I'd like us to build a benchtop plasma cleaner for university groups and small production labs. They strip organic films off wafers, slides and small parts and make them wettable before bonding or coating. Think middle of the market, about 300 a year. We're a small instrument shop, good at sheet metal and machining. I can pay for one small plastic mould and nothing bigger, and assembly is by hand at a bench.

It has to take a 100 mm wafer lying flat, or parts up to 70 mm tall on the same footprint, resting on something that won't shed metal or plastic. Load from the front, one-handed, with a pull of 30 N at most, and let people watch the glow. Gases are air, argon, nitrogen and oxygen, nothing corrosive. Working pressure is 0.5 to 1.2 mbar, reached within three minutes. The customer's pump moves 23 L/min, bottoms out at 0.27 mbar and has a KF16 port. The gas line ends in a male 1/8 NPT and gets tugged, so allow 50 N. The user needs shut, gas and vent, a fine gas adjustment, and three power settings with at least 40 W into the glow on the highest. Mains is 230 V, 50 Hz through an IEC C14 inlet.

With the door shut and the pump hose on, keep it within 510 mm wide, 310 high and 450 deep, and under 20 kg. One person will carry it, so the lifting points must take four times its weight. Opening the door or taking off the cover must cut the high voltage. It will stand next to sensitive instruments, so keep its radio noise inside. And the chamber gets dirty: it should come out at the front for cleaning without anyone opening the case.

The designer's answer:

## What the glow and the vacuum ask for

- **Room:** a part 100 wide and 70 tall, on a tray, inside a round chamber.
- **Air load:** on a door seal of 159 mean diameter, 0.0199 m² × 101 kPa = 2.0 kN.
- **Gas:** the pump takes 23 L/min × (p − 0.27 mbar), so 0.5 to 1.2 mbar needs about 5 to 21 sccm.
- **Lifting:** 16.8 kg × 9.81 × 4 = 660 N, or 330 N a handle.

## Choices that set the layout

| Question | Chosen | Alternative, and why it loses |
|---|---|---|
| Getting power into the gas | Coil round a glass chamber | Electrodes inside: the plasma sputters their metal onto samples |
| RF source | One power tube oscillating on the coil itself | Fixed-frequency generator: needs a matching network that follows every change of gas and pressure |
| Chamber and electrics | Side by side, with a screen between | Chamber above the transformer: feet 18, base 1.5, core 4 + 87.5, coil cage 202 and cover 1.2 make 314, over the 310 allowed before any gaps |
| Door hinge | Floating on two sliding rods | Fixed pin: it lies 10.5 from the near side of the seal and 169.5 from the far side, so the near side takes 0.9 of its 1.0 squeeze before the far side touches |

The self-oscillator has a price: it runs near 10 MHz and drifts, so the case must hold its field in.

## Chamber, door and seal

The chamber is borosilicate, 152 bore, 165 straight, wall 5. Hoop stress is 0.101 × 162 / (2 × 5) = 1.6 MPa. The glass tray lies low in the bore and leaves 83 mm above the wafer's side edges. Felt pads 6 thick carry the tube and accept a diameter 1.7 over or under size.

The door is 19 mm aluminium. If all of it were as thin as at the window's groove, 8.7 mm, bending would give 11 MPa, or about 21 MPa allowing for the hole. The 63 × 6 window bears on a ring of 57 mean diameter and sees about 2.7 MPa.

The 5 mm door O-ring stands 1.5 proud of its dovetail groove. Pumped down, 0.5 should remain between glass and metal, a squeeze of 20%. The door therefore moves 1.0 between vented and pumped. Two 8 mm rods, each guided over 40, let the hinge follow, with 2.5 of travel. Two springs at the hinge and two magnets opposite hold the seal until the air takes over.

The door turns about the centre of its rounded edge, 90 from the chamber's axis, so the open door stays 85 from that axis. The chamber's rim is 166 across, so it draws out past the open door with 2 to spare, through a 170 opening.

## One lever, one needle

A ball valve with an L passage gives shut, gas and vent, 90° apart. The needle and its seat share a 1:50 taper on a 0.5 pitch thread, so one turn opens the slit by only 0.005. Flow is estimated at 5 sccm at 1.3 turns and 30 at 2.2.

The lever turns about the same axis as the pipe nipple in the door and could unscrew it. A steel fork on the door's edge holds the metering body against that. A 50 N downward tug at the body's end puts 50 × 85.5 / 44 = 97 N on the fork. A forward tug bends the door's nipple: 4,275 N mm / 62 mm³ = 69 MPa in brass.

## 45 W in three steps

The coil has 5.75 turns on 176 diameter, about 6 µH. With a 25 pF capacitor and some 20 pF of strays it resonates near 10 MHz. The tube gets 560 V at 0.12 A, 67 W. If 45 W leaves as RF, 22 W stays in an anode rated at 35 W.

The level switch picks primary taps of 495, 535 or 595 turns. Power follows voltage squared, so Low is 45 × (495/595)² = 31 W. At off there is no high voltage, while the tube's heater stays warm.

The fan's 80 m³/h carries off the 115 W drawn with a rise of about 4 K in the air.

## A case that is also the screen

An L-shaped chassis, front wall and partition make the frame. The cover's bare laps close it with eight M4 screws in front and eight behind, 120 apart at most. Rear slots are 4 wide, and a perforated sheet covers the window. Eight more screws from below tie the cover's handle brackets to the base.

## Materials and processes at 300 a year

| Pieces | Material | Process, and what it asks |
|---|---|---|
| Chassis, front wall, cover | DC01, 1.5 and 1.2 | Laser, brake, powder; earthing faces masked |
| Partition, deck, front panel, support angles | 5052, 1.5 | Laser; all but the panel folded |
| Handles | ABS V0 | The one mould, 600 parts a year; pocket drafted to leave it |
| Chamber | Borosilicate | Glass lathe, anneal; rim ground flat |
| Tray, window | Borosilicate | Cut from plate |
| Coil; straps | Copper | Tube wound on a mandrel; 1 mm sheet, laser |
| Coil combs, chamber supports | G10 | Routed |
| Door, hinge blocks, lever | 6061 | Milled, anodised; fits left bare |
| Valve bodies, ends, glands, nipples | Brass C360 | Milled or turned |
| Ball, stem, needle | 316 | Turned; needle taper ground |
| Ball seats | PTFE | Turned |
| Hinge rods | 303 | Turned and ground |

Tube, capacitors, switches, fan, filtered inlet, O-rings, magnets, hose, bushes and fasteners are bought. So are the heater's small transformer and the main transformer's laminations and bobbin; we wind the main one.

## Building it

1. Press nuts and studs into the sheets; fit the feet.
2. Build the coil between its supports, set it in and add the partition; screw both down, then add stub bush and fan.
3. Bolt in the transformer, then the deck with board and tube.
4. Fit controls, hinge guides and catches to the front wall, mount it and wire up.
5. Slide in the chamber and clamp the hose.
6. Assemble door and valves at the bench, slide the hinge rods home, fit springs and bar, and leak test.
7. Lower the cover 4 behind its place, push it forward and screw it down.

## Check against the brief

| Target | Verdict |
|---|---|
| 100 wafer, 70 tall | Met: 83 above the wafer's side edges |
| Clean support | Met: samples touch only glass |
| Front loading, visible glow | Met: 50 mm window |
| Pull up to 30 N | To be tested; magnets estimated at 11 N each give 22 × 173/165 = 23 N at the knob |
| Listed gases | Met for the materials that the plasma touches, glass, aluminium and FKM; oxygen needs a pump without hydrocarbon oil, and which oil the customers use is still to be asked |
| 0.5 to 1.2 mbar in 3 min | To be tested; down to 0.5, 3.4 L / 23 L/min × ln(1013/0.23) = 1.2 min |
| 0.5 to 1.2 mbar control | To be tested |
| KF16, 1/8 NPT, C14 | Met: 30 mm flange to ISO 2861, port for the male 1/8 NPT, C14 inlet for 230 V |
| 50 N on the gas line | Strength met for a single tug: 69 MPa in the nipple, where even soft C360 yields at about 124; repeated tugs at its thread roots, and tightness of the pipe joints under the tug, to be tested |
| Shut, gas, vent | Met: one lever, three places 90° apart |
| Three levels, 40 W | Levels met; 45 W is an estimate to be tested |
| 510 × 310 × 450 | Met: 462 over the handles, 279, about 395 from lever to hose |
| Under 20 kg | Met: 16.8 kg |
| Four times weight | To be tested; about 20 MPa on the handles' ribs |
| High voltage cut | Missed: two interlocks cut the transformer's primary, but the capacitors can stay charged for up to a minute, and inrush could weld the door's interlock shut. Before release, the board needs a discharge circuit that makes the capacitors safe before a hand can reach them; its resistance and heat have to be worked out from the filter's capacitance and the time it takes to lift the cover. The inrush limiter, described below, has to be worked out too |
| Radio noise | To be tested: no gaskets, a 3 mm gap all round between collar and door, and gaps of 5.4 in the fan guard |
| Chamber out at the front | Met, once the hose is off |
| Middle price | Not costed; parts and hours at 300 a year have to be priced before release |

Weak spots, all still open:

- Nothing but the seal keeps the glass from moving toward the door, so the seal carries the whole air load, 2.0 kN over 500 mm or 4 N/mm; the 0.5 gap must be measured under vacuum, and a harder ring fitted if it closes.
- Nothing stops a restart when the door closes with the level on, and no timer enforces the tube's warm-up. The primary's feed needs a relay that drops out with the interlocks until the user starts it afresh, and a delay that runs from the heater's start.
- Transformer inrush, estimated at up to 27 A, passes through the 1.6 A slow fuses at each start, and the door's 5 A interlock must switch it on if the door closes with the level on; a contact welded there would no longer cut the high voltage. I won't release the primary's feed without a limiter that keeps the inrush within what every switch and fuse in it can take, also on warm restarts and at each change of level, which breaks the circuit for a moment.
- The gas line moves with the door. It must be flexible, with slack for the 110° swing; whether customers' lines are has to be asked.

The model below doesn't yet have the discharge circuit, the inrush limiter, the restart relay or the warm-up delay.

design.py (build123d, millimetres) builds the pieces and their assembly, and ends with product, the parts list, where each made piece names the folder of its shop programs. Its other words: bodies: what moves as one, the first standing still; joins: how the copies of a body hold; joints: a tree, each at 0 in the pose drawn; after: joints that move first; holds_by: the pair that keeps a setting, or hand, or load; lifts_off: kept on by its weight, or free to be pulled out; stops: copies that meet at the end of a range; followers: pushed along until they touch; springs: their two ends; order: each copy with the way it comes from, and how far; show: about six seconds of the product at work; comes_out: pulls right out; along: threaded on before the wire is fixed; in_place: wound, tied or threaded where it sits; yearly: how many are made in a year; spec: the ratings, loads, sizes and flows of such a product; drives: what moves each axis; tools: tool points with their payload; harnesses: wires and cables with their ends, holds and runs, cut to length. Part 1 of 5:

FILE: design.py
"""Benchtop RF plasma cleaner, 230 V, 45 W. The front is +x; the coil bay lies at -y, the power bay at +y."""
from math import atan2, cos, degrees, hypot, radians, sin, sqrt, tan

from build123d import *


X, Y, Z = (1, 0, 0), (0, 1, 0), (0, 0, 1)
NX, NY, NZ = (-1, 0, 0), (0, -1, 0), (0, 0, -1)
STANDING = (Align.CENTER, Align.CENTER, Align.MIN)
HANGING = (Align.CENTER, Align.CENTER, Align.MAX)

# ---------------------------------------------------------------- standard sizes
PITCH = {3: 0.5, 4: 0.7, 5: 0.8}
CLEAR = {3: 3.4, 4: 4.5}
CLINCH = {3: (4.2, 6.3, 1.5), 4: (5.4, 7.9, 2)}  # hole, body, height
PAN_HEAD = {2.9: (5.5, 2.4), 3: (5.6, 2.4), 4: (8, 3.1)}
BUTTON_HEAD = {3: (5.7, 1.65, 2), 4: (7.6, 2.2, 2.5)}  # across, high, socket
NPT_D, NPT_TIP_D, NPT_TAPER, NPT_PITCH = 10.3, 10, 1 / 16, 0.941  # 1/8 NPT; in these ports it is hand-tight at 4.8, and home 2.3 turns on
NPT_DRILL, NPT_TAPPED, NPT_DRILLED, NPT_ENGAGED = 9, 8.5, 10.5, 7  # the ports have its straight mate, NPSC, on a pitch diameter of 9.55
KF_D, KF_RIM, KF_RECESS, KF_RECESS_DEPTH, KF_ANGLE = 30, 3, 17.2, 2.5, 15  # KF16 flange, ISO 2861
WASHER_T, STUD_D = 0.8, 4
REAM_STOCK, REAM_RUN_OUT = 0.2, 1  # by which the drill is smaller than the reamer, and goes deeper
CUT_PLAY = 0.2  # round a unit that stands in a laser-cut opening
EDGE, RING_EDGE, RELIEF = 0.5, 1, 1.5  # chamfers of machined edges and of large rings, and width of the groove in which a thread ends

# ---------------------------------------------------------------- cover, handles and feet
WIDTH, HEIGHT, DEPTH = 457, 279, 229
FOOT_D, FOOT_SOLE_D, FOOT_H, FOOT_WEB = 25, 21, 18, 6
FEET = [(x, y) for x in (-74, 74) for y in (-182, 182)]
COVER_T = 1.2
REAR_X, PANEL_X = -107, 101  # outer faces of the rear wall and the front panel
COVER_REAR = REAR_X - COVER_T
VISOR_X = COVER_REAR + DEPTH
COVER_FRONT = VISOR_X - 18  # the front edge leans out toward the top
SIDE_Y = WIDTH / 2 - COVER_T  # inner face of the cover's sides
WELD_X, WELD_Z, WELD_D, WELD_DENT = 79.5, 176.5, 6, 0.2
HANDLE_Z = 218.5
HANDLE_L, HANDLE_H, HANDLE_RIM, HANDLE_WALL, HANDLE_CORNER_R, HANDLE_EDGE_R = 130, 34, 2.5, 2.5, 1.5, 1
POCKET_L, POCKET_H, POCKET_DEPTH, POCKET_RISE, POCKET_R = 121, 25, 20, 12, 0.8
POCKET_DRAFT, POCKET_END_DRAFT, TEXTURE_DRAFT, RIB_DRAFT = 1.5, 8, 3, 1
ROOT_R = 0.5  # of the mouldings' inside corners
CUTOUT_L, CUTOUT_H = (size + 2 * (HANDLE_WALL + ROOT_R) for size in (POCKET_L, POCKET_H))
BOSSES, BOSS_D, BOSS_H, BOSS_CORE = [(x, 5.5) for x in (-45, 45)], 6, 9, 2.3
HANDLE_RIBS, HANDLE_RIB_PITCH, HANDLE_RIB_W, HANDLE_RIB_PLAY = 5, 27, 1.4, 0.05
CLAMP_T, CLAMP_L, CLAMP_H, CLAMP_DEPTH = 1.2, 130, 40, 28
BRACKET_L, BRACKET_TOP, BRACKET_FLANGE = 169, 250, 21
BRACKET_WINDOW, BRACKET_WINDOW_R, BRACKET_WINDOW_Z = (132, 118), 10, 103
BRACKET_GAP, BRACKET_GAP_H, BRACKET_GAP_R = 100, 7, 3  # between its two feet, which pass the deck's wires on either side
COVER_SCREWS = [(x, y) for y in (-214, 214) for x in (-77, -58, 58, 77)]

# ---------------------------------------------------------------- frame
SHEET_T = 1.5
FLOOR_Z = FOOT_H + SHEET_T
FRAME_W, FRAME_TOP = 454, HEIGHT - COVER_T - 0.5
REAR_IN, REAR_W = REAR_X + SHEET_T, 451  # the rear wall clears the bends of the cover's flanges
WALL_X = PANEL_X - SHEET_T  # outer face of the front wall
WALL_IN = WALL_X - SHEET_T
LIP, FLANGE, SILL_W = 12, 18, 410
SILL_SCREWS = [(89, y) for y in (-160, -55, 55, 160)]
PARTITION_Y = 82  # its face toward the coil
BAY_Y = PARTITION_Y + SHEET_T
PARTITION_TOP, PARTITION_FLANGE_Z, BEND_CLEAR, SHELF_RELIEF = 271, (32, 257), 1, 2
PARTITION_FLOOR_SCREWS = [(x, PARTITION_Y - 9) for x in (-75, -5, 65)]
PARTITION_REAR_SCREWS = [(PARTITION_Y - 9, z) for z in (50, 147, 244)]
PARTITION_STUDS, PARTITION_STUD_HOLE = [(BAY_Y + 9.5, z) for z in (45, 147, 249)], 5
PARTITION_VENTS = [(-88 + 10 * i, z) for i in range(5) for z in (70, 190, 240)] + [(-20 + 10 * i, z) for i in range(6) for z in (70, 195)]
VENT_W, VENT_L = 4, 40
TIE_BAR = (-175, 252)
# The cover closes the RF screen with bare laps, screwed every 120 or less: its own flanges behind the rear wall, and three welded angles behind the front wall.
# Both laps face forward, so the cover is lowered a little behind its place and pushed home.
LAP_W, LAP_WELD_W, LAP_HOLE, LAP_RELIEF, COVER_PUSH = 18, 13, 5, 0.6, 4
LAP_TOP_L, LAP_SIDE_L, LAP_SIDE_Z = 418, 224, 147
LAP_Y, LAP_Z, LAP_ROW, LAP_COLUMN = 216.5, 267, (-180, -60, 60, 180), (120, 225)
LAP_SCREWS = [(y, LAP_Z) for y in LAP_ROW] + [(s * LAP_Y, z) for s in (-1, 1) for z in LAP_COLUMN]
PILLAR_AF, PILLAR_TAPPED = 10, 12

# ---------------------------------------------------------------- front panel and controls
RIVETS = [(y, z) for y in (-220.5, 0, 220.5) for z in (FOOT_H + 10, FRAME_TOP - 10)]
RIVET_D, RIVET_HEAD = 3.2, 6.4
SWITCH_Y, ROCKER_Z, LAMP_Z = 178.5, 61, 88
RECESS_W, RECESS_H, RECESS_R, RECESS_Z = 38, 60, 4, 71
BEZEL_W, BEZEL_H, BEZEL_T = 25, 32, 2
ROCKER_HOLE, ROCKER_W, ROCKER_H, ROCKER_PIVOT, ROCKER_SWING = (22, 29), 19.5, 24, 2, 24
LAMP_D, LENS_D, LAMP_THREAD = 16.5, 10.5, 12
SELECTOR = (146, 131)
LEVELS, LEVEL_STEP = 4, 30  # off, low, medium, high
LEVEL_SWING = (LEVELS - 1) * LEVEL_STEP
BUSH_D, BUSH_HOLE, BUSH_PITCH, BUSH_NUT_H = 10, 10.2, 0.75, 2.5  # panel bush of the selector, the preset and the interlocks
BUSH_DRILL, BUSH_ROOT = 9.2, 8.9  # tap drill and relief of its thread, which the valves' glands share
SELECTOR_D, CONTROL_BUSH_L, SHAFT_D, SHAFT_L, SHAFT_ROOT = 26, 7, 6, 19, 6
PEG_R, PEG_D, PEG_L = 9.5, 3, 1.2  # keeps the case of selector or preset from turning
LEVEL_KNOB_X, LEVEL_KNOB_D, LEVEL_SKIRT_D, LEVEL_KNOB_H, LEVEL_SCREW_H = PANEL_X + 1, 21, 28, 18, 10
LEVEL_SKIRT_H, LEVEL_SKIRT_TOP, LEVEL_EDGE_R = 3, 5, 1.5
LEVEL_RECESS_D, LEVEL_RECESS_H, LEVEL_SOCKET = 18, 3.5, WALL_IN + SHAFT_L - LEVEL_KNOB_X
FLUTES, FLUTE_D, FLUTE_DEPTH, FLUTE_FROM, POINTER_W, POINTER_FROM, ENGRAVED = 12, 6, 0.8, 6, 1, 2.5, 0.3
TICK_R, TICK_L, TICK_W = LEVEL_SKIRT_D / 2 + 4, 5, 0.4
TICK_ANGLES = [90 - LEVEL_SWING / 2 + k * LEVEL_STEP for k in range(LEVELS)]
FLAT = 0.5  # depth of the flats that set screws bear on

# ---------------------------------------------------------------- door
AXIS_Y, AXIS_Z = -38, 161  # the chamber's axis
DOOR, DOOR_T, DOOR_X = 190, 19, 118  # DOOR_X is its inner face
DOOR_FACE = DOOR_X + DOOR_T
DOOR_SWING, DOOR_CORNER_R, DOOR_HEEL_R, DOOR_TAPPED = 110, 1.5, 5, 9
SEAL_ID, SEAL_CORD, SEAL_GROOVE_W, SEAL_GROOVE_DEPTH, DOVETAIL, RIM_GAP = 154, 5, 8.2, 3.5, 60, 0.5
SEAL_LIP_R, SEAL_ENTRY_D = 0.4, 8.5  # the rounded lips leave a throat of 4.75, which keeps the cord
SEAL_R, SEAL_MOUTH = (SEAL_ID + SEAL_CORD) / 2, SEAL_GROOVE_W - 2 * SEAL_GROOVE_DEPTH / tan(radians(DOVETAIL))
APERTURE, WINDOW_D, WINDOW_T, WINDOW_RECESS_D = 50, 63, 6, 66.5
WINDOW_SEAL_ID, WINDOW_CORD, WINDOW_GROOVE_W, WINDOW_GROOVE_DEPTH, WINDOW_GAP = 54, 3, 4, 1.9, 0.4
SCREEN_T, SCREEN_HOLE, SCREEN_PITCH, CUSHION_T = 0.5, 3, 4, 1.5
CUSHION_D, CUSHION_SEAT, CUSHION_BORE, CUSHION_SKIRT = WINDOW_RECESS_D - 0.1, WINDOW_D + 0.3, APERTURE + 2, WINDOW_T - 1
WINDOW_TOP = DOOR_T - SCREEN_T - CUSHION_T
WINDOW_FLOOR = WINDOW_TOP - WINDOW_T - WINDOW_GAP
RING_D, RING_T, RING_BEVEL, RING_SCREW_R = 84, 5, 3, 37.5
# u and v run right and up from the chamber's axis. The door turns about the centre of its heel, and so stays 85 from that axis: the chamber draws out past it.
HINGE_X, HINGE_U = DOOR_X + DOOR_HEEL_R, DOOR_HEEL_R - DOOR / 2
HINGE_V, HINGE_H, HINGE_NOSE_R, HINGE_HEEL, HINGE_BACK = (-72, 72), 14, 7, 13, 26
HINGE_THROAT_R, HINGE_BACK_R, HINGE_HEEL_SLOPE = 3.5, 3, 4
HINGES = [(HINGE_U, v) for v in HINGE_V]
# The door is drawn pumped down. Once vented, its seal lifts it by the squeeze, and the hinge follows against two springs of 11 N, with travel to spare.
SEAL_SQUEEZE, HINGE_FLOAT = SEAL_CORD - SEAL_GROOVE_DEPTH - RIM_GAP, 2.5
GUIDE_L, GUIDE_D, GUIDE_BORE, GUIDE_BUSH_L, GUIDE_AF, GUIDE_HEX = 37, 12.6, 10, 8, 19, 3
GUIDE_THREAD, GUIDE_THREAD_L, GUIDE_HOLE, GUIDE_NUT_AF, GUIDE_NUT_H = 14, 12, 14.5, 21, 7
HINGE_SEAT_X = PANEL_X + GUIDE_HEX
ROD_D, ROD_PLAY, ROD_PRESS, ROD_SEATED, ROD_TAPPED, ROD_L = 8, 0.03, 0.025, 12, 9, GUIDE_HEX + GUIDE_L + HINGE_FLOAT
SPRING_D, SPRING_WIRE, SPRING_COILS, SPRING_FREE, SPRING_X = 17, 1.2, 5, 40, WALL_IN - GUIDE_NUT_H
SPRING_FITTED = SPRING_X - HINGE_SEAT_X + ROD_L
HINGE_BAR_T, HINGE_BAR_W, HINGE_BAR_R, HINGE_BAR_U = 2.5, 20, 8, -30
HINGE_BAR_X = HINGE_SEAT_X - ROD_L - HINGE_BAR_T
PIN_D, PIN_L, LINER_D, LINER_L, LINER_FLANGE_D, LINER_FLANGE_T = 4, 38, 6, 4, 9, 1
PIN_THREAD, PIN_PITCH, PIN_THREAD_L, PIN_TAPPED, PIN_PLAY, PIN_SLOT = 5, 0.5, 8, 9, 0.05, (1, 1.2)
PIN_HOLES = [((HINGE_U, s * DOOR / 2, DOOR_HEEL_R), (0, -s, 0)) for s in (-1, 1)]
NOTCH_DEPTH, NOTCH_R, NOTCH_H = 15, 4.5, HINGE_H + 2 * LINER_FLANGE_T + 0.2
DOOR_BOND, DOOR_STUD = (-60, DOOR / 2, DOOR_T / 2), (-152, 95)  # the earth lead's screw in the door's top edge, and its stud in the wall
# Vented, the strikes stand off their magnets by the seal's squeeze. They are then pulled with about 11 N each, which balances the hinge's springs across the seal.
CATCHES, CATCH_D, MAGNET_D, MAGNET_T = [(83, v) for v in (62, -62)], 16, 12, 3
MAGNET_SEAT = MAGNET_D + 0.1
STRIKE_D, STRIKE_T, STRIKE_SINK = CATCH_D, 3, 6.8
CATCH_H = DOOR_X - STRIKE_T - PANEL_X
DOOR_KNOB, DOOR_KNOB_D, DOOR_KNOB_H, DOOR_KNOB_HEAD = (75, -62), 25, 24, 8
DOOR_KNOB_NECK_D, DOOR_KNOB_NECK_L = 12, 10
DOOR_KNOB_THREAD, DOOR_KNOB_ROOT, DOOR_KNOB_STUD, DOOR_KNOB_TAPPED = 5, 3.8, 10, 11.5
DOOR_INTERLOCK, COVER_INTERLOCK = (83, -83), (55, 100)
INTERLOCK_REACH, INTERLOCK_BUSH_L, INTERLOCK_TRAVEL = 20, 12, 4
SLEEVE_L, SLEEVE_NOSE, SLEEVE_AF, SLEEVE_BORE, SLEEVE_TAPPED, SLEEVE_DRILLED = 24, 7, 14, 7, 13.5, 15  # the free plunger lies 7 inside its mouth
STRIKER_D, STRIKER_L, STRIKER_PRESS = 4, 32, 0.02  # the door's pin that works it
STRIKER = (DOOR_INTERLOCK[0] - 0.5, DOOR_INTERLOCK[1])
STRIKER_SEATED = STRIKER_L - (DOOR_X - WALL_IN + SLEEVE_L - INTERLOCK_REACH)
SHELF_Z, SHELF_L, SHELF_W = HEIGHT - COVER_T - INTERLOCK_REACH, 36, 31  # the partition's tab for the cover interlock

# ---------------------------------------------------------------- valves; heights count from their port axes
PORT_U = 57
NIPPLE_AF, NIPPLE_HEX, NIPPLE_THREAD, NIPPLE_BORE, NIPPLE_NECK_D, NIPPLE_LEAD = 12, 4, 9, 4.5, 8.8, 0.8
NIPPLE_GAP = NIPPLE_HEX + 2 * (NIPPLE_THREAD - NPT_ENGAGED)
NIPPLE_END = NIPPLE_HEX / 2 + NIPPLE_THREAD
VALVE_L, VALVE_W, VALVE_BELOW, VALVE_BOSS_D, VALVE_EDGE, VALVE_THROAT = 30, 19, 17.5, 17, 1, 4
BALL_D, BALL_BORE, BALL_SIDE_BORE, BALL_BORE_END, BALL_SLOT, BALL_SLOT_Z = 10, 3.2, 3, 1.8, 2, 3.2
SEAT_D, SEAT_FROM, SEAT_TO, SEAT_PRELOAD = 11, 3, 7.5, 0.03
SEAT_RING_ID, SEAT_CORD, SEAT_REBATE = 7, 1.5, 1.15  # the O-ring is squeezed 23%, and keeps about 40 N on a seat that has worn or is cut short
FINE_PITCH = 1  # of the valve ends and hinge guides
END_THREAD, END_AF, END_HEX, END_NOSE, END_L = 14, 17, 12.5, 1.5, VALVE_L / 2 - SEAT_TO
END_NECK_D, END_NECK_L, END_SEAL_ID, END_CORD, END_SEAL_SEAT = 12.6, 2, 12.5, 1.5, 15  # the O-ring is squeezed 20% and fills 74% of its room
END_TAPPED, END_DRILLED = END_L + 0.5, END_L + 2
STEM_D, STEM_PLAY, COLLAR_Z, STEM_COLLAR_D, STEM_COLLAR_T = 5, 0.05, 7, 6.8, 1
STEM_LEAD_L, STEM_LEAD = 0.7, 0.4  # leads a stem through its O-ring, and a hinge pin through its bushes
TONGUE_W, TONGUE_Z = BALL_SLOT - 0.1, (BALL_SLOT_Z + 0.2, BALL_D / 2 + 0.2)  # the stem's end, which turns the ball
BOX_D, STEM_CORD, STEM_GROOVE_W = 7.3, 1.5, 2  # the O-ring is squeezed 22% and fills 75% of its room
BOX_MOUTH, BOX_CONE, BOX_DRILLED, BOX_TAPPED = 8.4, 60, 7, 5.8  # it drops freely through the gland's thread, and a cone leads it into its bore
THRUST_D, THRUST_BORE, THRUST_T = 7, STEM_D + 0.1, 1
GLAND_L, GLAND_NOSE_D, GLAND_NOSE, GLAND_AF, GLAND_HEX = 8, BOX_D - 0.1, 3.4, 12, 3
BOX_DEPTH = THRUST_T + STEM_GROOVE_W + GLAND_L
THRUST_Z = COLLAR_Z + STEM_COLLAR_T
VALVE_ABOVE = THRUST_Z + BOX_DEPTH
LEVER_Z, LEVER_H, LEVER_HUB, LEVER_BOSS, LEVER_SCREW_H = 22.5, 11, 12, 6, 6.5
LEVER_TAIL, LEVER_SHOULDER, LEVER_POINTER, LEVER_CORNER_R = 27, 12.5, 18.5, 1
LEVER_TAIL_ANGLE, LEVER_POINTER_ANGLE = 5, 8  # of the flanks, which touch the hub
LEVER_NOSE = (2.5 - LEVER_POINTER, LEVER_H), (-LEVER_POINTER, LEVER_BOSS)  # the bevel on the pointer's tip, as (y, z)
STEM_SOCKET, STEM_FLAT_L = 9.5, 7
STOP_PIN_D, STOP_PIN_L, STOP_PIN_U, STOP_PIN_Z, STOP_PIN_PRESS = 2.5, 16, 12, 11, 0.02
STOP_FINGER_T, STOP_FINGER_W, STOP_FINGER_L, STOP_FINGER_ROOT_R = 2.5, 5, STOP_PIN_U + STOP_PIN_D, 9
STEM_TOP = LEVER_Z + STEM_SOCKET
STOP_PINS = [(u, (STOP_FINGER_W + STOP_PIN_D) / 2) for u in (-STOP_PIN_U, STOP_PIN_U)]
VALVE_X = DOOR_FACE + NIPPLE_GAP + VALVE_BELOW
VALVE_END = VALVE_L / 2 + END_HEX
METER_L = 50
METER_U = PORT_U + VALVE_END + NIPPLE_GAP + METER_L / 2
# Point and seat share one taper, so a turn opens a long slit by 0.005. From 1 bar it passes about 5 sccm at 1.3 turns, 10 at 1.6 and 30 at 2.2.
ORIFICE, ORIFICE_Z, POINT_L, POINT_TAPER, NEEDLE_SHANK_D = 1.5, 2, 4, 1 / 50, 3.5
PILOT_L, PILOT_CONE, JET_LEAD, JET_CONE = 1.8, 24, 0.2, 60  # fully open, the coned tip is still 0.8 inside the seat's countersunk mouth
POINT_SPARE = 1.5  # the taper runs on above the seat, and shuts one that is up to 0.03 too wide
JET_D, JET_L, JET_PRESS, SUMP_D, SUMP_Z = 5, POINT_L, 0.025, 4.5, -5  # the needle's seat, and the room under it
METER_PASSAGE, METER_PASSAGE_L, METER_OFFSET = 2, METER_L / 2 - NPT_DRILLED, 3.3
METER_PASSAGES = [((s * METER_PASSAGE_L, 0, s * METER_OFFSET), (-s, 0, 0)) for s in (1, -1)]
NEEDLE_THREAD, NEEDLE_PITCH, NEEDLE_THREAD_Z, NEEDLE_LIFT = 6, 0.5, (8, 15), 5
NEEDLE_SWING = 360 * NEEDLE_LIFT / NEEDLE_PITCH
METER_BOX_Z = NEEDLE_THREAD_Z[1] + NEEDLE_LIFT + NEEDLE_PITCH  # fully open, the thread is still a turn short of the washer
METER_TOP, NEEDLE_TAPPED = METER_BOX_Z + BOX_DEPTH, METER_BOX_Z - NEEDLE_THREAD_Z[0] + POINT_SPARE + NEEDLE_PITCH
NEEDLE_NECK_D, GLAND_LIP_Z = 4, 7.5  # the needle's shoulder stops under a lip in its gland
NEEDLE_SHOULDER = METER_TOP - GLAND_L + GLAND_LIP_Z - NEEDLE_LIFT
NEEDLE_KNOB_Z, NEEDLE_KNOB_D, NEEDLE_KNOB_H, NEEDLE_KNOB_EDGE, NEEDLE_SCREW_H = METER_TOP + GLAND_HEX, 12, 18, 0.8, 4
NEEDLE_TOP = NEEDLE_KNOB_Z + STEM_SOCKET - POINT_SPARE
FORK_T, FORK_W, FORK_R, FORK_SCREWS = 2.5, 40, 3, [(DOOR / 2, v, DOOR_T / 2) for v in (-12, 12)]
# Two pipe joints in a row may stray by 4.7, and clocking adds 0.5. The fork bears fully within 6.5 either way along the body, and has room for 6 across it.
FORK_SPACER_D, FORK_SPACER_L, FORK_SPARE = 10, 5, 6
SET_SCREW_L = 4

# ---------------------------------------------------------------- chamber and coil
BORE, CHAMBER_L, GLASS_T = 152, 165, 5
CHAMBER_R = BORE / 2 + GLASS_T
CROWN_R, KNUCKLE_R, NECK_R = 130, 30, 5
DOME_H = CROWN_R - sqrt((CROWN_R - KNUCKLE_R) ** 2 - (CHAMBER_R - KNUCKLE_R) ** 2)
RIM_X, STUB_X = DOOR_X - RIM_GAP, -138
STUB_D, STUB_BORE, HOSE_GRIP, RIM_EDGE = 12.7, 8.5, 24, 0.4
TRAY_L, TRAY_W, TRAY_T, TRAY_R = 160, 140, 3, 3
TRAY_X, TRAY_Z = RIM_X - CHAMBER_L / 2, AXIS_Z - sqrt(BORE**2 - TRAY_W**2) / 2
WAFER_D, WAFER_T, WAFER_FLAT = 100, 0.525, 32.5  # SEMI M1
RIM_D, RIM_L, RIM_RUN_OUT = 166, 4, 12  # the rim is thickened and tooled to size, whatever the tube's; its flat is 6 wide
OPENING_D = RIM_D + 4
COLLAR_D, COLLAR_H, COLLAR_SCREW_R, COLLAR_TAPPED = 187, DOOR_X - PANEL_X - 3, 89, 9
BUFFER_D, BUFFER_PITCH, BUFFER_NUT_AF, BUFFER_NUT_H = 32, 1.5, 36, 5  # the stub bush takes the lock nuts of an M32 cable gland
BUFFER_NOSE_D, BUFFER_MOUTH, BUFFER_MOUTH_L, BUFFER_LIP_R, BUFFER_BORE = 29.5, 24, 7, 1, 14
BUFFER_TAIL = REAR_X - STUB_X - HOSE_GRIP
BUFFER_THREAD_L = 2 * BUFFER_TAIL + SHEET_T
REAR_VENTS = [(AXIS_Y + 10 * i, AXIS_Z + v) for i in range(-9, 10) for v in (-105, -55, 55)]
COIL_X, COIL_R, COIL_PITCH, COIL_TURNS, COIL_TUBE, COIL_WALL = 20, 88, 15, 5.75, 5, 1
COIL_L = COIL_PITCH * COIL_TURNS
LEAD_RISE, LEAD_BEND_R, LEAD_END_Y, LEAD_HOLE = 10, 15, 100, COIL_TUBE + 0.2
ANODE_LEAD, GRID_LEAD = (COIL_X - COIL_L / 2, AXIS_Z + COIL_R), (COIL_X + COIL_L / 2, AXIS_Z + LEAD_RISE + LEAD_BEND_R)
FEEDBACK_TURNS = 1.25
TAP_X = GRID_LEAD[0] - FEEDBACK_TURNS * COIL_PITCH
COMB_L, COMB_W, COMB_IN, COMB_OUT, COMB_SCREW_R, COMB_TAPPED = 120, 10, 84, 98, 92, 11
COMB_ANGLES = (105, 225, 345)
SUPPORT_T, SUPPORT_R, PEDESTAL_W, PEDESTAL_Z, PEDESTAL_FILLET = 6, 101, 120, 28, 5
PAD_T, PAD_SQUEEZE = 6, 1.2  # soft felt centres a tube that is up to 1.7 over or under size, squeezed 6 to 34%
SUPPORT_BORE = 2 * (CHAMBER_R + PAD_T - PAD_SQUEEZE)
ANGLE_H, ANGLE_W, ANGLE_SCREW_U, ANGLE_SCREW_H, ANGLE_SCREW_IN = 26, 20, 45, 17.5, 12
STRAP_T, STRAP_W = 1, 12
CAP_D, CAP_L, CAP_TAPPED = 20, 20, 6.5  # ceramic transmitting capacitors with M4 ends
TANK_Y, TANK_STRAP_L = 48, 64
TAP_STUD = (TAP_X, AXIS_Y + 12)
GROMMET_HOLE, GROMMET_D, GROMMET_BORE, GROMMET_LIP = 11, 14, 6, 2
WIRE_GROMMET = (62, 105)
GROMMETS, ANODE_PASS_D = [GRID_LEAD, WIRE_GROMMET], 28  # the anode lead crosses the partition in free air

# ---------------------------------------------------------------- hose
HOSE_D, HOSE_BORE, HOSE_BEND_R, RIB_PITCH, RIB_H = 16, STUB_D - 0.1, 50, 4, 0.3  # the clamps draw the bore tight
ADAPTER_NECK_D, ADAPTER_NECK_L, ADAPTER_BORE, BARBS, BARB_PITCH, BARB_H = 18, 18, 9, 3, 5, 0.6
BARB_D = 13.8  # stretches the hose by 9%
ADAPTER_L = ADAPTER_NECK_L + HOSE_GRIP
HOSE_END = (-150, 10, KF_D / 2)
HOSE_WAY = [(-195.5, AXIS_Y, AXIS_Z), (-180, 120, 98), (HOSE_END[0], 135, HOSE_END[2])]
BAND_W, BAND_T = 9, 0.6

# ---------------------------------------------------------------- power bay
FAN, FAN_SIZE, FAN_T, FAN_THROAT, FAN_HOLES, FAN_HUB = (145, 168), 120, 25, 115, 105, 54
FAN_SCREWS = [(FAN[0] + u * FAN_HOLES / 2, FAN[1] + v * FAN_HOLES / 2) for u in (-1, 1) for v in (-1, 1)]
FAN_RIB_D, FAN_FLANGE_T, FAN_EARTH, GUARD_WIRE = 8, 4, (40, -54), 1.6
INLET, INLET_BODY, INLET_CORNER_R, INLET_FLANGE_T, INLET_HOLES = (184, 62), (28, 36, 42), 2, 3, 40  # IEC 60320 C14
PRESET, PRESET_D, PRESET_SHAFT_L, PRESET_SLOT, PRESET_SWING = (130, 75), 24, 10, (1, 1.5), 280
INLET_SCREWS = [(INLET[0] + u * INLET_HOLES / 2, INLET[1]) for u in (-1, 1)]
EARTH_STUD, BOND_STUD, FAN_STUD, PANEL_STUD = (-96, 215), (40, -160), (-90, 157), (-68, -88)  # the inlet's stud is open from above; the panel's lies behind the door
CUT_OUT, CUT_OUT_HOLES, CUT_OUT_FLANGE_T = (14, 246), 24, 0.8
CUT_OUT_SCREWS = [(CUT_OUT[0], CUT_OUT[1] + v * CUT_OUT_HOLES / 2) for v in (-1, 1)]
TERMINALS, TERMINAL_PITCH, TERMINAL_W, TERMINAL_H, TERMINAL_MOUTH = (66, 68), 8, 17, 13, 5
TERMINAL_HOLES, TERMINAL_FLANGE_W, TERMINAL_FLANGE_T = 42, 9, 4
POLES = [(k - 1.5) * TERMINAL_PITCH for k in range(4)]
TERMINAL_SCREWS = [(TERMINALS[0] + u * TERMINAL_HOLES / 2, TERMINALS[1]) for u in (-1, 1)]
TONGUE, STACK, CORE_HOLE = 35, 50, 6  # stock EI 105 laminations; they are interleaved, and drawn as one stack of each shape
CORE_W, CORE_H, YOKE = 3 * TONGUE, 2.5 * TONGUE, TONGUE / 2
CORE_LIFT = 4
CORE = (-2, 129, FLOOR_Z + CORE_LIFT)
CORE_BOLTS = [(u * (CORE_W - YOKE) / 2, v) for u in (-1, 1) for v in (YOKE / 2, CORE_H - YOKE / 2)]
CORE_WASHER_D, CORE_WASHER_BORE, CORE_SHOULDER_D, CORE_SHOULDER_L = 9, 4.1, 5, 3  # insulating washers of the core bolts
CORE_FOOT_X, CORE_FOOT_Y = 42, 11
CORE_SCREWS = [(CORE[0] + u * CORE_FOOT_X, CORE[1] + v * (STACK / 2 + CORE_FOOT_Y)) for v in (1, -1) for u in (-1, 1)]
BOBBIN_WALL, BOBBIN_PLAY, BOBBIN_CHEEK = 2, 0.25, 15
BOBBIN_H = CORE_H - 2 * YOKE - 2 * BOBBIN_PLAY
SECTION_H = (BOBBIN_H - 3 * BOBBIN_WALL) / 2
WINDING_H, WINDING_Z = SECTION_H - 2 * ROOT_R, [BOBBIN_WALL + ROOT_R + k * (SECTION_H + BOBBIN_WALL) for k in (0, 1)]
WINDING_BUILD, WRAP_T, LEAD_SLOT_W = 11, 0.5, 3
WRAP_REACH = STACK / 2 + BOBBIN_PLAY + BOBBIN_WALL + WINDING_BUILD + WRAP_T
LINK_D, LINK_L, LINK_BAND_W = 3, 11, 6
PRIMARY_TAPS = {"HIGH": 495, "MEDIUM": 535, "LOW": 595}  # the turns that each level puts across the mains
PRIMARY = {"turns": PRIMARY_TAPS["LOW"], "wire": 0.56, "volts": round(230 * PRIMARY_TAPS["LOW"] / PRIMARY_TAPS["HIGH"]), "amps": 0.65}
SECONDARY = {"turns": 950, "wire": 0.4, "volts": 420, "amps": 0.28}
HEATER, HEATER_AMPS = (168, 215), 1.2  # the heater's own transformer, on the front wall
HEATER_CORE, HEATER_COIL, HEATER_HOLES, HEATER_FOOT_T = (42, 50, 18), (24, 32, 36), 62, 1
DECK_X, DECK_L, DECK_EDGE_Y, DECK_Z, DECK_FLANGE_H = -7, 130, 205, 122, 36
DECK_SCREWS = [(x, DECK_Z + 28) for x in (-60, 10, 46)]
DECK_TONGUE, DECK_TONGUE_Y, DECK_TONGUE_R = (-46, 37), 223, 3  # carries the wires' grommets, and stands between the feet of the cover's bracket
DECK_GROMMETS = [(x, 214) for x in (-37, 28)]
PILLARS = [(x, 198) for x in (-30, 25)]
STANDOFF_L = 12
BOARD_L, BOARD_W, BOARD_T, BOARD_R, BOARD_Y = DECK_L, 114, 1.6, 2, 147
BOARD_Z = DECK_Z - SHEET_T + STANDOFF_L
BOARD_TOP = BOARD_Z + BOARD_T
BOARD_HOLES = [(u * (BOARD_L / 2 - 6), v * (BOARD_W / 2 - 6)) for u in (-1, 1) for v in (-1, 1)]
BOARD_SCREWS = [(DECK_X + u, BOARD_Y + v) for u, v in BOARD_HOLES]
CHOKE, TUBE = (ANODE_LEAD[0], 112), (ANODE_LEAD[0], 162)
CHOKE_HOLE, SOCKET = ((x - DECK_X, y - BOARD_Y) for x, y in (CHOKE, TUBE))
CHOKE_PAD, FEEDBACK_PAD, WIRE_HOLE = (0, CHOKE_HOLE[1]), (45, -42), 1.45
SUPPLY_VOLTS = 560
FUSE, FUSE_D, FUSE_L, FUSE_RISE = (17, 23.5), 6.3, 32, 7
CLIP_PITCH, CLIP_LEGS, CLIP_HOLE, CLIP_W, CLIP_H, CLIP_T, CLIP_GRIP = 27.1, 7.6, 2, 6.2, 11, 0.4, 0.1
FUSE_HOLES = [(FUSE[0], FUSE[1] + (s * CLIP_PITCH + t * CLIP_LEGS) / 2) for s in (1, -1) for t in (1, -1)]
SOCKET_D, SOCKET_H, SOCKET_PIN_R, SOCKET_PIN_D, OCTAL_R = 30, 14, 12.5, 1.6, 8.73  # octal base
TUBE_BASE_D, TUBE_BASE_H, BULB_D, TUBE_H, TOP_CAP_D, TOP_CAP_H = 34, 14, 42, 80, 9.1, 8
ANODE_CAP_D, ANODE_CAP_H, ANODE_CAP_SOCKET, ANODE_CAP_BORE = 18, 18, 7, TOP_CAP_D + 0.1
FIN_GAP, FIN_GAPS = 1.5, (9, 12, 15)
ANODE_Z = BOARD_TOP + SOCKET_H + TUBE_H - ANODE_CAP_SOCKET + ANODE_CAP_H
ANODE_STRAP_L, ANODE_STRAP_ANGLE, ANODE_LEAD_HOLE = 50, 135, 2  # it ends beside the tube, which lifts straight out
HAIRPIN_X, HAIRPIN_L, HAIRPIN_W, HAIRPIN_GAP = 28, 24, 18, 8  # about 30 nH
DAMPER_D, DAMPER_L, DAMPER_LEAD, DAMPER_PITCH, DAMPER_RISE = 5.5, 15, 0.8, 22, 5
CHOKE_D, CHOKE_H, CHOKE_WINDING_L, CHOKE_BUILD = 18, ANODE_Z - BOARD_TOP, 70, 0.5
CHOKE_COIL = {"turns": 155, "wire": 0.4, "amps": 0.15}  # 100 uH
LUG_Z, LUG_REACH = ANODE_Z + STRAP_T + CAP_L, 15

# ---------------------------------------------------------------- wiring
TAB_L, RING_LUG_T = 8, 0.8
FLOOR_STUDS = [EARTH_STUD, BOND_STUD, FAN_STUD, TAP_STUD]
# blade terminals: their places on each unit's back, and how deep that lies behind the mounting face
INLET_TABS = {"L": (7, -8), "N": (-7, -8), "PE": (0, 9)}, INLET_BODY[2]
ROCKER_TABS = {"L": (-5.5, -7), "N": (5.5, -7), "L1": (-5.5, 7), "N1": (5.5, 7)}, 19
LAMP_TABS = {"L1": (0, 3), "N1": (0, -3)}, 22
SELECTOR_TABS = {"COMMON": (0, 0), "HIGH": (9, 0), "MEDIUM": (6, -6), "LOW": (0, -9)}, 16  # the idle lug is left off
PRESET_TABS = {"START": (-6, 0), "WIPER": (0, 0), "END": (6, 0)}, 13
CUT_OUT_TABS = {"1": (0, -4.5), "2": (0, 4.5)}, 11
INTERLOCK_TABS = {"1": (0, -5), "2": (0, 5)}, 20
HEATER_TABS = {"L1": (-13, 9), "N1": (-13, -9), "GND": (-29, -9), "HEATER": (-29, 9)}, HEATER_COIL[2] / 2
FAN_TIES, LOOM_TIES = [(x, 34) for x in (-70, 26)], [(82, z) for z in (130, 175)]
MAINS_TIE, PRIMARY_TIE, PRESET_TIE, LEVEL_TIE = (5, 186), (66, 138), (-60, 175), (40, 180)
TIE_HOLE, TIE_SPAN = 3.2, 8


# ================================================================ helpers
def polar(r, angle):
    return r * cos(radians(angle)), r * sin(radians(angle))


def on_axis(x, u=0, v=0):
    """The point at x that lies u to the right of the chamber's axis and v above it."""
    return x, AXIS_Y + u, AXIS_Z + v


def at_x(x, spots):
    return [(x, y, z) for y, z in spots]


def at_y(y, spots):
    return [(x, y, z) for x, z in spots]


def at_z(z, spots):
    return [(x, y, z) for x, y in spots]


def place(point, way=Z, across=None):
    """Puts a piece's origin at point, its z along way and its x along across."""
    return Location(Plane(origin=point, z_dir=way, x_dir=across or (Y if way in (X, NX) else X)))


def drill(points, way, d, depth):
    with Locations(*[place(p, way) for p in points]):
        Cylinder(d / 2, depth, align=STANDING, mode=Mode.SUBTRACT)


def tap(points, way, d, depth):
    """Blind coarse threads, drilled three pitches deeper."""
    drill(points, way, d, depth)
    drill(points, way, d - PITCH[d], depth + 3 * PITCH[d])


def ream(points, way, d, depth):
    """Blind reamed holes, with the run-out that their drill leaves."""
    drill(points, way, d, depth)
    drill(points, way, round(d - REAM_STOCK, 1), depth + REAM_RUN_OUT)


def tie_holes(points, way, across):
    """Two holes through a sheet for each cable tie."""
    drill([Vector(p) + Vector(across) * s * TIE_SPAN / 2 for p in points for s in (-1, 1)], way, TIE_HOLE, SHEET_T)


def peg_hole(control):
    with Locations(control * Pos(PEG_R, 0)):
        Cylinder((PEG_D + CUT_PLAY) / 2, SHEET_T, align=STANDING, mode=Mode.SUBTRACT)


def block(xs, ys, zs, mode=Mode.ADD):
    with Locations(tuple(sum(s) / 2 for s in (xs, ys, zs))):
        Box(*(abs(s[1] - s[0]) for s in (xs, ys, zs)), mode=mode)


def outline(corners, plane=Plane.XY):
    """A polygon of (u, v) or, for a rounded corner, (u, v, radius)."""
    points = [c[:2] for c in corners]
    if sum(a[0] * b[1] - b[0] * a[1] for a, b in zip(points, points[1:] + points[:1])) < 0:
        points.reverse()
    with BuildSketch(plane) as sketch:
        Polygon(*points, align=None)
        for u, v, radius in (c for c in corners if len(c) == 3):
            fillet(sketch.vertices().sort_by_distance((u, v, 0))[0], radius)
    return sketch.sketch


def turned(*corners):
    """Half the section of a round piece, as (r, z)."""
    return outline(corners, Plane.XZ)


def folded(corners, t, plane):
    """The section of a sheet folded at right angles, inner radius t. The metal lies to the left of the corners."""
    points = [Vector(*c) for c in corners]
    lefts = [Vector(Z).cross(b - a).normalized() for a, b in zip(points, points[1:])]
    near, far = [corners[0]], [tuple(points[0] + lefts[0] * t)[:2]]
    for point, before, after in zip(points[1:], lefts, lefts[1:]):
        radii = (2 * t, t) if before.cross(after).Z > 0 else (t, 2 * t)
        near.append((point.X, point.Y, radii[0]))
        far.append((*tuple(point + (before + after) * t)[:2], radii[1]))
    return outline([*near, corners[-1], tuple(points[-1] + lefts[-1] * t)[:2], *far[::-1]], plane)


def hexagon(af, z0, z1, bevel=30):
    """A length of hexagon bar with its corners chamfered."""
    r, drop = af * 0.59, af * 0.11 * tan(radians(bevel))
    with BuildPart() as bar:
        with BuildSketch(Plane.XY.offset(z0)):
            RegularPolygon(af / 2, 6, major_radius=False)
        extrude(amount=z1 - z0)
        revolve(turned((0, z0), (af * 0.48, z0), (r, z0 + drop), (r, z1 - drop), (af * 0.48, z1), (0, z1)), Axis.Z, mode=Mode.INTERSECT)
    return bar.part


def tank_centre():
    """Where the two like straps from the coil's leads meet, as (x, z)."""
    a, b = Vector(*ANODE_LEAD), Vector(*GRID_LEAD)
    rise = sqrt(TANK_STRAP_L**2 - (b - a).length ** 2 / 4)
    return tuple((a + b) / 2 + Vector(Z).cross(b - a).normalized() * rise)[:2]


TANK = tank_centre()
FLUTE_SPOTS = [polar((LEVEL_KNOB_D + FLUTE_D) / 2 - FLUTE_DEPTH, (k + 0.5) * 360 / FLUTES) for k in range(FLUTES)]
RING_SCREWS = [polar(RING_SCREW_R, 45 + 90 * k) for k in range(4)]
COLLAR_SCREWS = [polar(COLLAR_SCREW_R, 45 + 90 * k) for k in range(4)]
COMB_SCREWS = [polar(COMB_SCREW_R, a) for a in COMB_ANGLES]
ANGLE_SCREWS = [(COIL_X + s * (COMB_L / 2 - ANGLE_SCREW_IN), AXIS_Y + u * ANGLE_SCREW_U) for s in (-1, 1) for u in (-1, 1)]
PEDESTAL_SCREWS = [(u * ANGLE_SCREW_U, FLOOR_Z + ANGLE_SCREW_H - AXIS_Z) for u in (-1, 1)]
# The faces on which the frame's screws bear, each through a serrated washer that also bites through the paint
LOCKED = {name: [place(p, way) for p in points] for name, points, way in (
    ("Partition floor screw", at_z(FOOT_H, PARTITION_FLOOR_SCREWS), NZ),
    ("Partition rear screw", at_x(REAR_X, PARTITION_REAR_SCREWS), NX),
    ("Tie bar screw", at_x(REAR_X, [TIE_BAR]), NX),
    ("Sill screw", at_z(FOOT_H, SILL_SCREWS), NZ),
    ("Cover screw", at_z(FOOT_H, COVER_SCREWS), NZ),
    ("Angle floor screw", at_z(FOOT_H, ANGLE_SCREWS), NZ),
    ("Hinge screw", [on_axis(HINGE_BAR_X, *p) for p in HINGES], NX),
    ("Catch screw", [on_axis(WALL_IN, *p) for p in CATCHES], NX),
    ("Valve fork screw", [on_axis(DOOR_X + z, u + FORK_SPACER_L + FORK_T, v) for u, v, z in FORK_SCREWS], Y),
    ("Core foot screw", at_z(FOOT_H, CORE_SCREWS), NZ),
    ("Deck screw", at_y(BAY_Y + SHEET_T, DECK_SCREWS), Y),
    ("Pillar foot screw", at_z(FOOT_H, PILLARS), NZ),
    ("Pillar screw", at_z(DECK_Z, PILLARS), Z))}
ON_INLET = place((REAR_X, *INLET), NX, NY)
ON_ROCKER, ON_LAMP = (place((WALL_X, SWITCH_Y, z), X) for z in (ROCKER_Z, LAMP_Z))
ON_SELECTOR = place((WALL_IN, *SELECTOR), X) * Rot(0, 0, LEVEL_SWING / 2)
ON_PRESET = place((REAR_IN, *PRESET), NX)
ON_CUT_OUT = place((CUT_OUT[0], BAY_Y, CUT_OUT[1]), NY)
ON_INTERLOCKS = [place(on_axis(WALL_IN - SLEEVE_L, *DOOR_INTERLOCK), X), place((*COVER_INTERLOCK, SHELF_Z), Z, Y)]
ON_HEATER, HEATER_STUDS = Pos(WALL_IN, *HEATER), [(HEATER[0] + u * HEATER_HOLES / 2, HEATER[1]) for u in (-1, 1)]
ON_STRAP = Pos(*CHOKE, ANODE_Z) * Rot(0, 0, ANODE_STRAP_ANGLE)
DOOR_BOND_AT = on_axis(DOOR_X + DOOR_BOND[2], *DOOR_BOND[:2])
FAN_EARTH_AT = (REAR_IN + FAN_T, FAN[0] + FAN_EARTH[0], FAN[1] + FAN_EARTH[1])

# ================================================================ case; the large sheets share the machine's datum
def make_cover():
    half, bend = WIDTH / 2, 2 * COVER_T
    root, corner = COVER_REAR + bend + LAP_RELIEF, bend + LAP_RELIEF
    with BuildPart() as cover:
        # The rear flanges meet in mitres
        extrude(folded([(root, half), (COVER_REAR, half), (COVER_REAR, half - LAP_W)], COVER_T, Plane.XY.offset(FOOT_H)), HEIGHT - corner - FOOT_H)
        mirror(about=Plane.XZ)
        extrude(folded([(root, HEIGHT), (COVER_REAR, HEIGHT), (COVER_REAR, HEIGHT - LAP_W)], COVER_T, Plane.XZ), half - corner, both=True)
        with BuildSketch(Plane.YZ.offset(COVER_REAR)):
            for side in (-1, 1):
                with Locations((side * half, HEIGHT)):
                    Rectangle(3 * LAP_W, LAP_RELIEF, rotation=side * 45)
        extrude(amount=COVER_T, mode=Mode.SUBTRACT)
        extrude(folded([(half, FOOT_H), (half, HEIGHT), (-half, HEIGHT), (-half, FOOT_H)], COVER_T, Plane.YZ.offset(root)), VISOR_X - root)
        slant = outline([(COVER_FRONT, FOOT_H), (VISOR_X, FOOT_H), (VISOR_X, HEIGHT - 2 * COVER_T)], Plane.XZ)
        extrude(slant, half, both=True, mode=Mode.SUBTRACT)
        with Locations((0, 0, HANDLE_Z)):
            Box(CUTOUT_L, WIDTH, CUTOUT_H, mode=Mode.SUBTRACT)
        drill(at_x(COVER_REAR, LAP_SCREWS), X, LAP_HOLE, COVER_T)
        for side in (-1, 1):  # dents of the spot welds
            drill(at_y(side * half, [(-WELD_X, WELD_Z), (WELD_X, WELD_Z)]), (0, -side, 0), WELD_D, WELD_DENT)
    return cover.part


def make_cover_bracket():
    """Doubles the handle's cut-out and ties the cover to the base. Its back lies at y = 0."""
    with BuildPart() as bracket:
        extrude(folded([(0, BRACKET_TOP), (0, FLOOR_Z), (BRACKET_FLANGE, FLOOR_Z)], COVER_T, Plane.YZ), BRACKET_L / 2, both=True)
        with BuildSketch(Plane.XZ):
            with Locations((0, HANDLE_Z)):
                Rectangle(CUTOUT_L, CUTOUT_H)
            with Locations((0, BRACKET_WINDOW_Z)):
                RectangleRounded(*BRACKET_WINDOW, BRACKET_WINDOW_R)
        extrude(amount=-COVER_T, mode=Mode.SUBTRACT)
        with BuildSketch(Plane.XZ):
            with Locations((0, FLOOR_Z)):
                RectangleRounded(BRACKET_GAP, 2 * BRACKET_GAP_H, BRACKET_GAP_R)
        extrude(amount=-BRACKET_FLANGE, mode=Mode.SUBTRACT)
        drill([(x, SIDE_Y - y, FLOOR_Z) for x, y in COVER_SCREWS if y > 0], Z, CLINCH[4][0], COVER_T)
    return bracket.part


def lap_angle(length, inset, stations):
    """An angle along x, welded to the cover at y = 0. Its other leg lies on the front wall at z = 0."""
    with BuildPart() as angle:  # the welds are made against a flat electrode, and leave no mark outside
        extrude(folded([(0, LAP_WELD_W), (0, 0), (LAP_W, 0)], COVER_T, Plane.YZ), length / 2, both=True)
        drill([(x, inset, 0) for x in stations], Z, CLINCH[4][0], COVER_T)
    return angle.part


def make_top_angle():
    """Its middle hole clears a rivet's tail."""
    return lap_angle(LAP_TOP_L, HEIGHT - COVER_T - LAP_Z, (*LAP_ROW, 0))


def make_side_angle():
    """It has the holes for either side."""
    return lap_angle(LAP_SIDE_L, SIDE_Y - LAP_Y, [s * (z - LAP_SIDE_Z) for z in LAP_COLUMN for s in (-1, 1)])


def handle_pocket(wall, top):
    """The room for the fingers, grown by wall, from its back to z = top. Its floor is a ramp."""
    ramp, draft, end_draft = POCKET_RISE / POCKET_DEPTH, tan(radians(POCKET_DRAFT)), tan(radians(POCKET_END_DRAFT))
    sections = []
    for z in (top, HANDLE_RIM - POCKET_DEPTH - wall):
        deep = HANDLE_RIM - z
        half, roof = POCKET_L / 2 + wall - deep * end_draft, POCKET_H / 2 + wall - deep * draft
        floor = -POCKET_H / 2 - wall * hypot(1, ramp) + deep * ramp
        sections.append(outline([(-half, floor), (half, floor), (half, roof), (-half, roof)], Plane.XY.offset(z)))
    with BuildPart() as pocket:
        loft(sections)
        fillet(pocket.edges().filter_by(lambda edge: edge.center().Z < top - 1), POCKET_R + wall)
    return pocket.part


def make_handle():
    """The flange's back is z = 0 and y is up."""
    back = HANDLE_RIM - POCKET_DEPTH - HANDLE_WALL
    with BuildPart() as handle:
        with BuildSketch():
            RectangleRounded(HANDLE_L, HANDLE_H, HANDLE_CORNER_R)
        extrude(amount=HANDLE_RIM, taper=TEXTURE_DRAFT)
        fillet(handle.edges().group_by(Axis.Z)[-1], HANDLE_EDGE_R)
        add(handle_pocket(HANDLE_WALL, 0))
        with BuildSketch():  # ribs over the roof and under the ramp bear in the cut-out
            with GridLocations(HANDLE_RIB_PITCH, 0, HANDLE_RIBS, 1):
                Rectangle(HANDLE_RIB_W, CUTOUT_H - 2 * HANDLE_RIB_PLAY)
        extrude(amount=-2 * COVER_T, taper=RIB_DRAFT)
        flange = handle.faces().filter_by(Plane.XY).sort_by(Axis.Z)[-2]
        roots = flange.inner_wires()[0].edges().filter_by(lambda edge: abs(edge.center().Y) < CUTOUT_H / 2 - 2 * HANDLE_RIB_PLAY)
        fillet(roots + handle.edges(Select.NEW), ROOT_R)
        with BuildSketch(Plane.XY.offset(back)):
            with Locations(*BOSSES):
                Circle(BOSS_D / 2)
        extrude(amount=-BOSS_H, taper=RIB_DRAFT)
        fillet(handle.edges(Select.LAST).group_by(Axis.Z)[-1], ROOT_R)
        add(handle_pocket(0, HANDLE_RIM), mode=Mode.SUBTRACT)
        drill(at_z(back, BOSSES), NZ, BOSS_CORE, BOSS_H)
    return handle.part


def make_handle_clamp():
    """Draws the handle against the cover, and screens its opening against RF."""
    half = CLAMP_H / 2
    with BuildPart() as clamp:
        extrude(folded([(-half, CLAMP_DEPTH), (-half, 0), (half, 0), (half, CLAMP_DEPTH)], CLAMP_T, Plane.YZ), CLAMP_L / 2, both=True)
        drill(at_z(0, BOSSES), Z, CLEAR[3], CLAMP_T)
    return clamp.part


def make_chassis():
    section = [(REAR_X + LIP, FRAME_TOP), (REAR_X, FRAME_TOP), (REAR_X, FOOT_H), (WALL_X, FOOT_H)]
    past_bend = 2 * SHEET_T + BEND_CLEAR
    with BuildPart() as chassis:
        extrude(folded(section, SHEET_T, Plane.XZ), FRAME_W / 2, both=True)
        for side in (-1, 1):  # the lip ends short, so that a nut driver reaches the earth stud
            block((REAR_X, REAR_X + past_bend), (side * REAR_W / 2, side * FRAME_W / 2), (FOOT_H, FRAME_TOP), Mode.SUBTRACT)
            block((REAR_X, REAR_X + LIP), (side * SILL_W / 2, side * FRAME_W / 2), (FRAME_TOP - past_bend, FRAME_TOP), Mode.SUBTRACT)
        drill(at_z(FOOT_H, FEET), Z, CLINCH[4][0], SHEET_T)
        drill(at_z(FOOT_H, COVER_SCREWS + SILL_SCREWS + PARTITION_FLOOR_SCREWS + ANGLE_SCREWS + CORE_SCREWS + PILLARS), Z, CLEAR[4], SHEET_T)
        drill(at_z(FOOT_H, FLOOR_STUDS), Z, STUD_D, SHEET_T)
        tie_holes([(*MAINS_TIE, FOOT_H)], Z, Y)
        tie_holes([(*PRIMARY_TIE, FOOT_H)], Z, X)
        with BuildSketch(Plane.YZ.offset(REAR_X)):
            with Locations(FAN):
                Circle(FAN_THROAT / 2)
            with Locations(INLET):
                RectangleRounded(INLET_BODY[0] + 2 * CUT_PLAY, INLET_BODY[1] + 2 * CUT_PLAY, INLET_CORNER_R)
            with Locations((AXIS_Y, AXIS_Z)):
                Circle(BUFFER_D / 2 + CUT_PLAY)
            with Locations(*REAR_VENTS):
                SlotOverall(VENT_L, VENT_W, rotation=90)
        extrude(amount=SHEET_T, mode=Mode.SUBTRACT)
        drill(at_x(REAR_X, FAN_SCREWS + PARTITION_REAR_SCREWS + [TIE_BAR]), X, CLEAR[4], SHEET_T)
        drill(at_x(REAR_X, INLET_SCREWS), X, CLINCH[3][0], SHEET_T)
        drill(at_x(REAR_X, LAP_SCREWS), X, CLINCH[4][0], SHEET_T)
        drill([(REAR_X, *PRESET)], X, BUSH_HOLE, SHEET_T)
        peg_hole(ON_PRESET)
    return chassis.part


def front_holes(x):
    """The holes that pass through both the front panel and the wall behind it."""
    drill([on_axis(x)], X, OPENING_D, SHEET_T)
    drill(at_x(x, RIVETS), X, RIVET_D + 0.1, SHEET_T)
    drill(at_x(x, LAP_SCREWS), X, LAP_HOLE, SHEET_T)
    drill([on_axis(x, *p) for p in COLLAR_SCREWS], X, CLEAR[3], SHEET_T)
    drill([on_axis(x, *p) for p in HINGES], X, GUIDE_HOLE, SHEET_T)
    drill([on_axis(x, *p) for p in CATCHES], X, CLEAR[4], SHEET_T)
    drill([(x, *SELECTOR), on_axis(x, *DOOR_INTERLOCK)], X, BUSH_HOLE, SHEET_T)
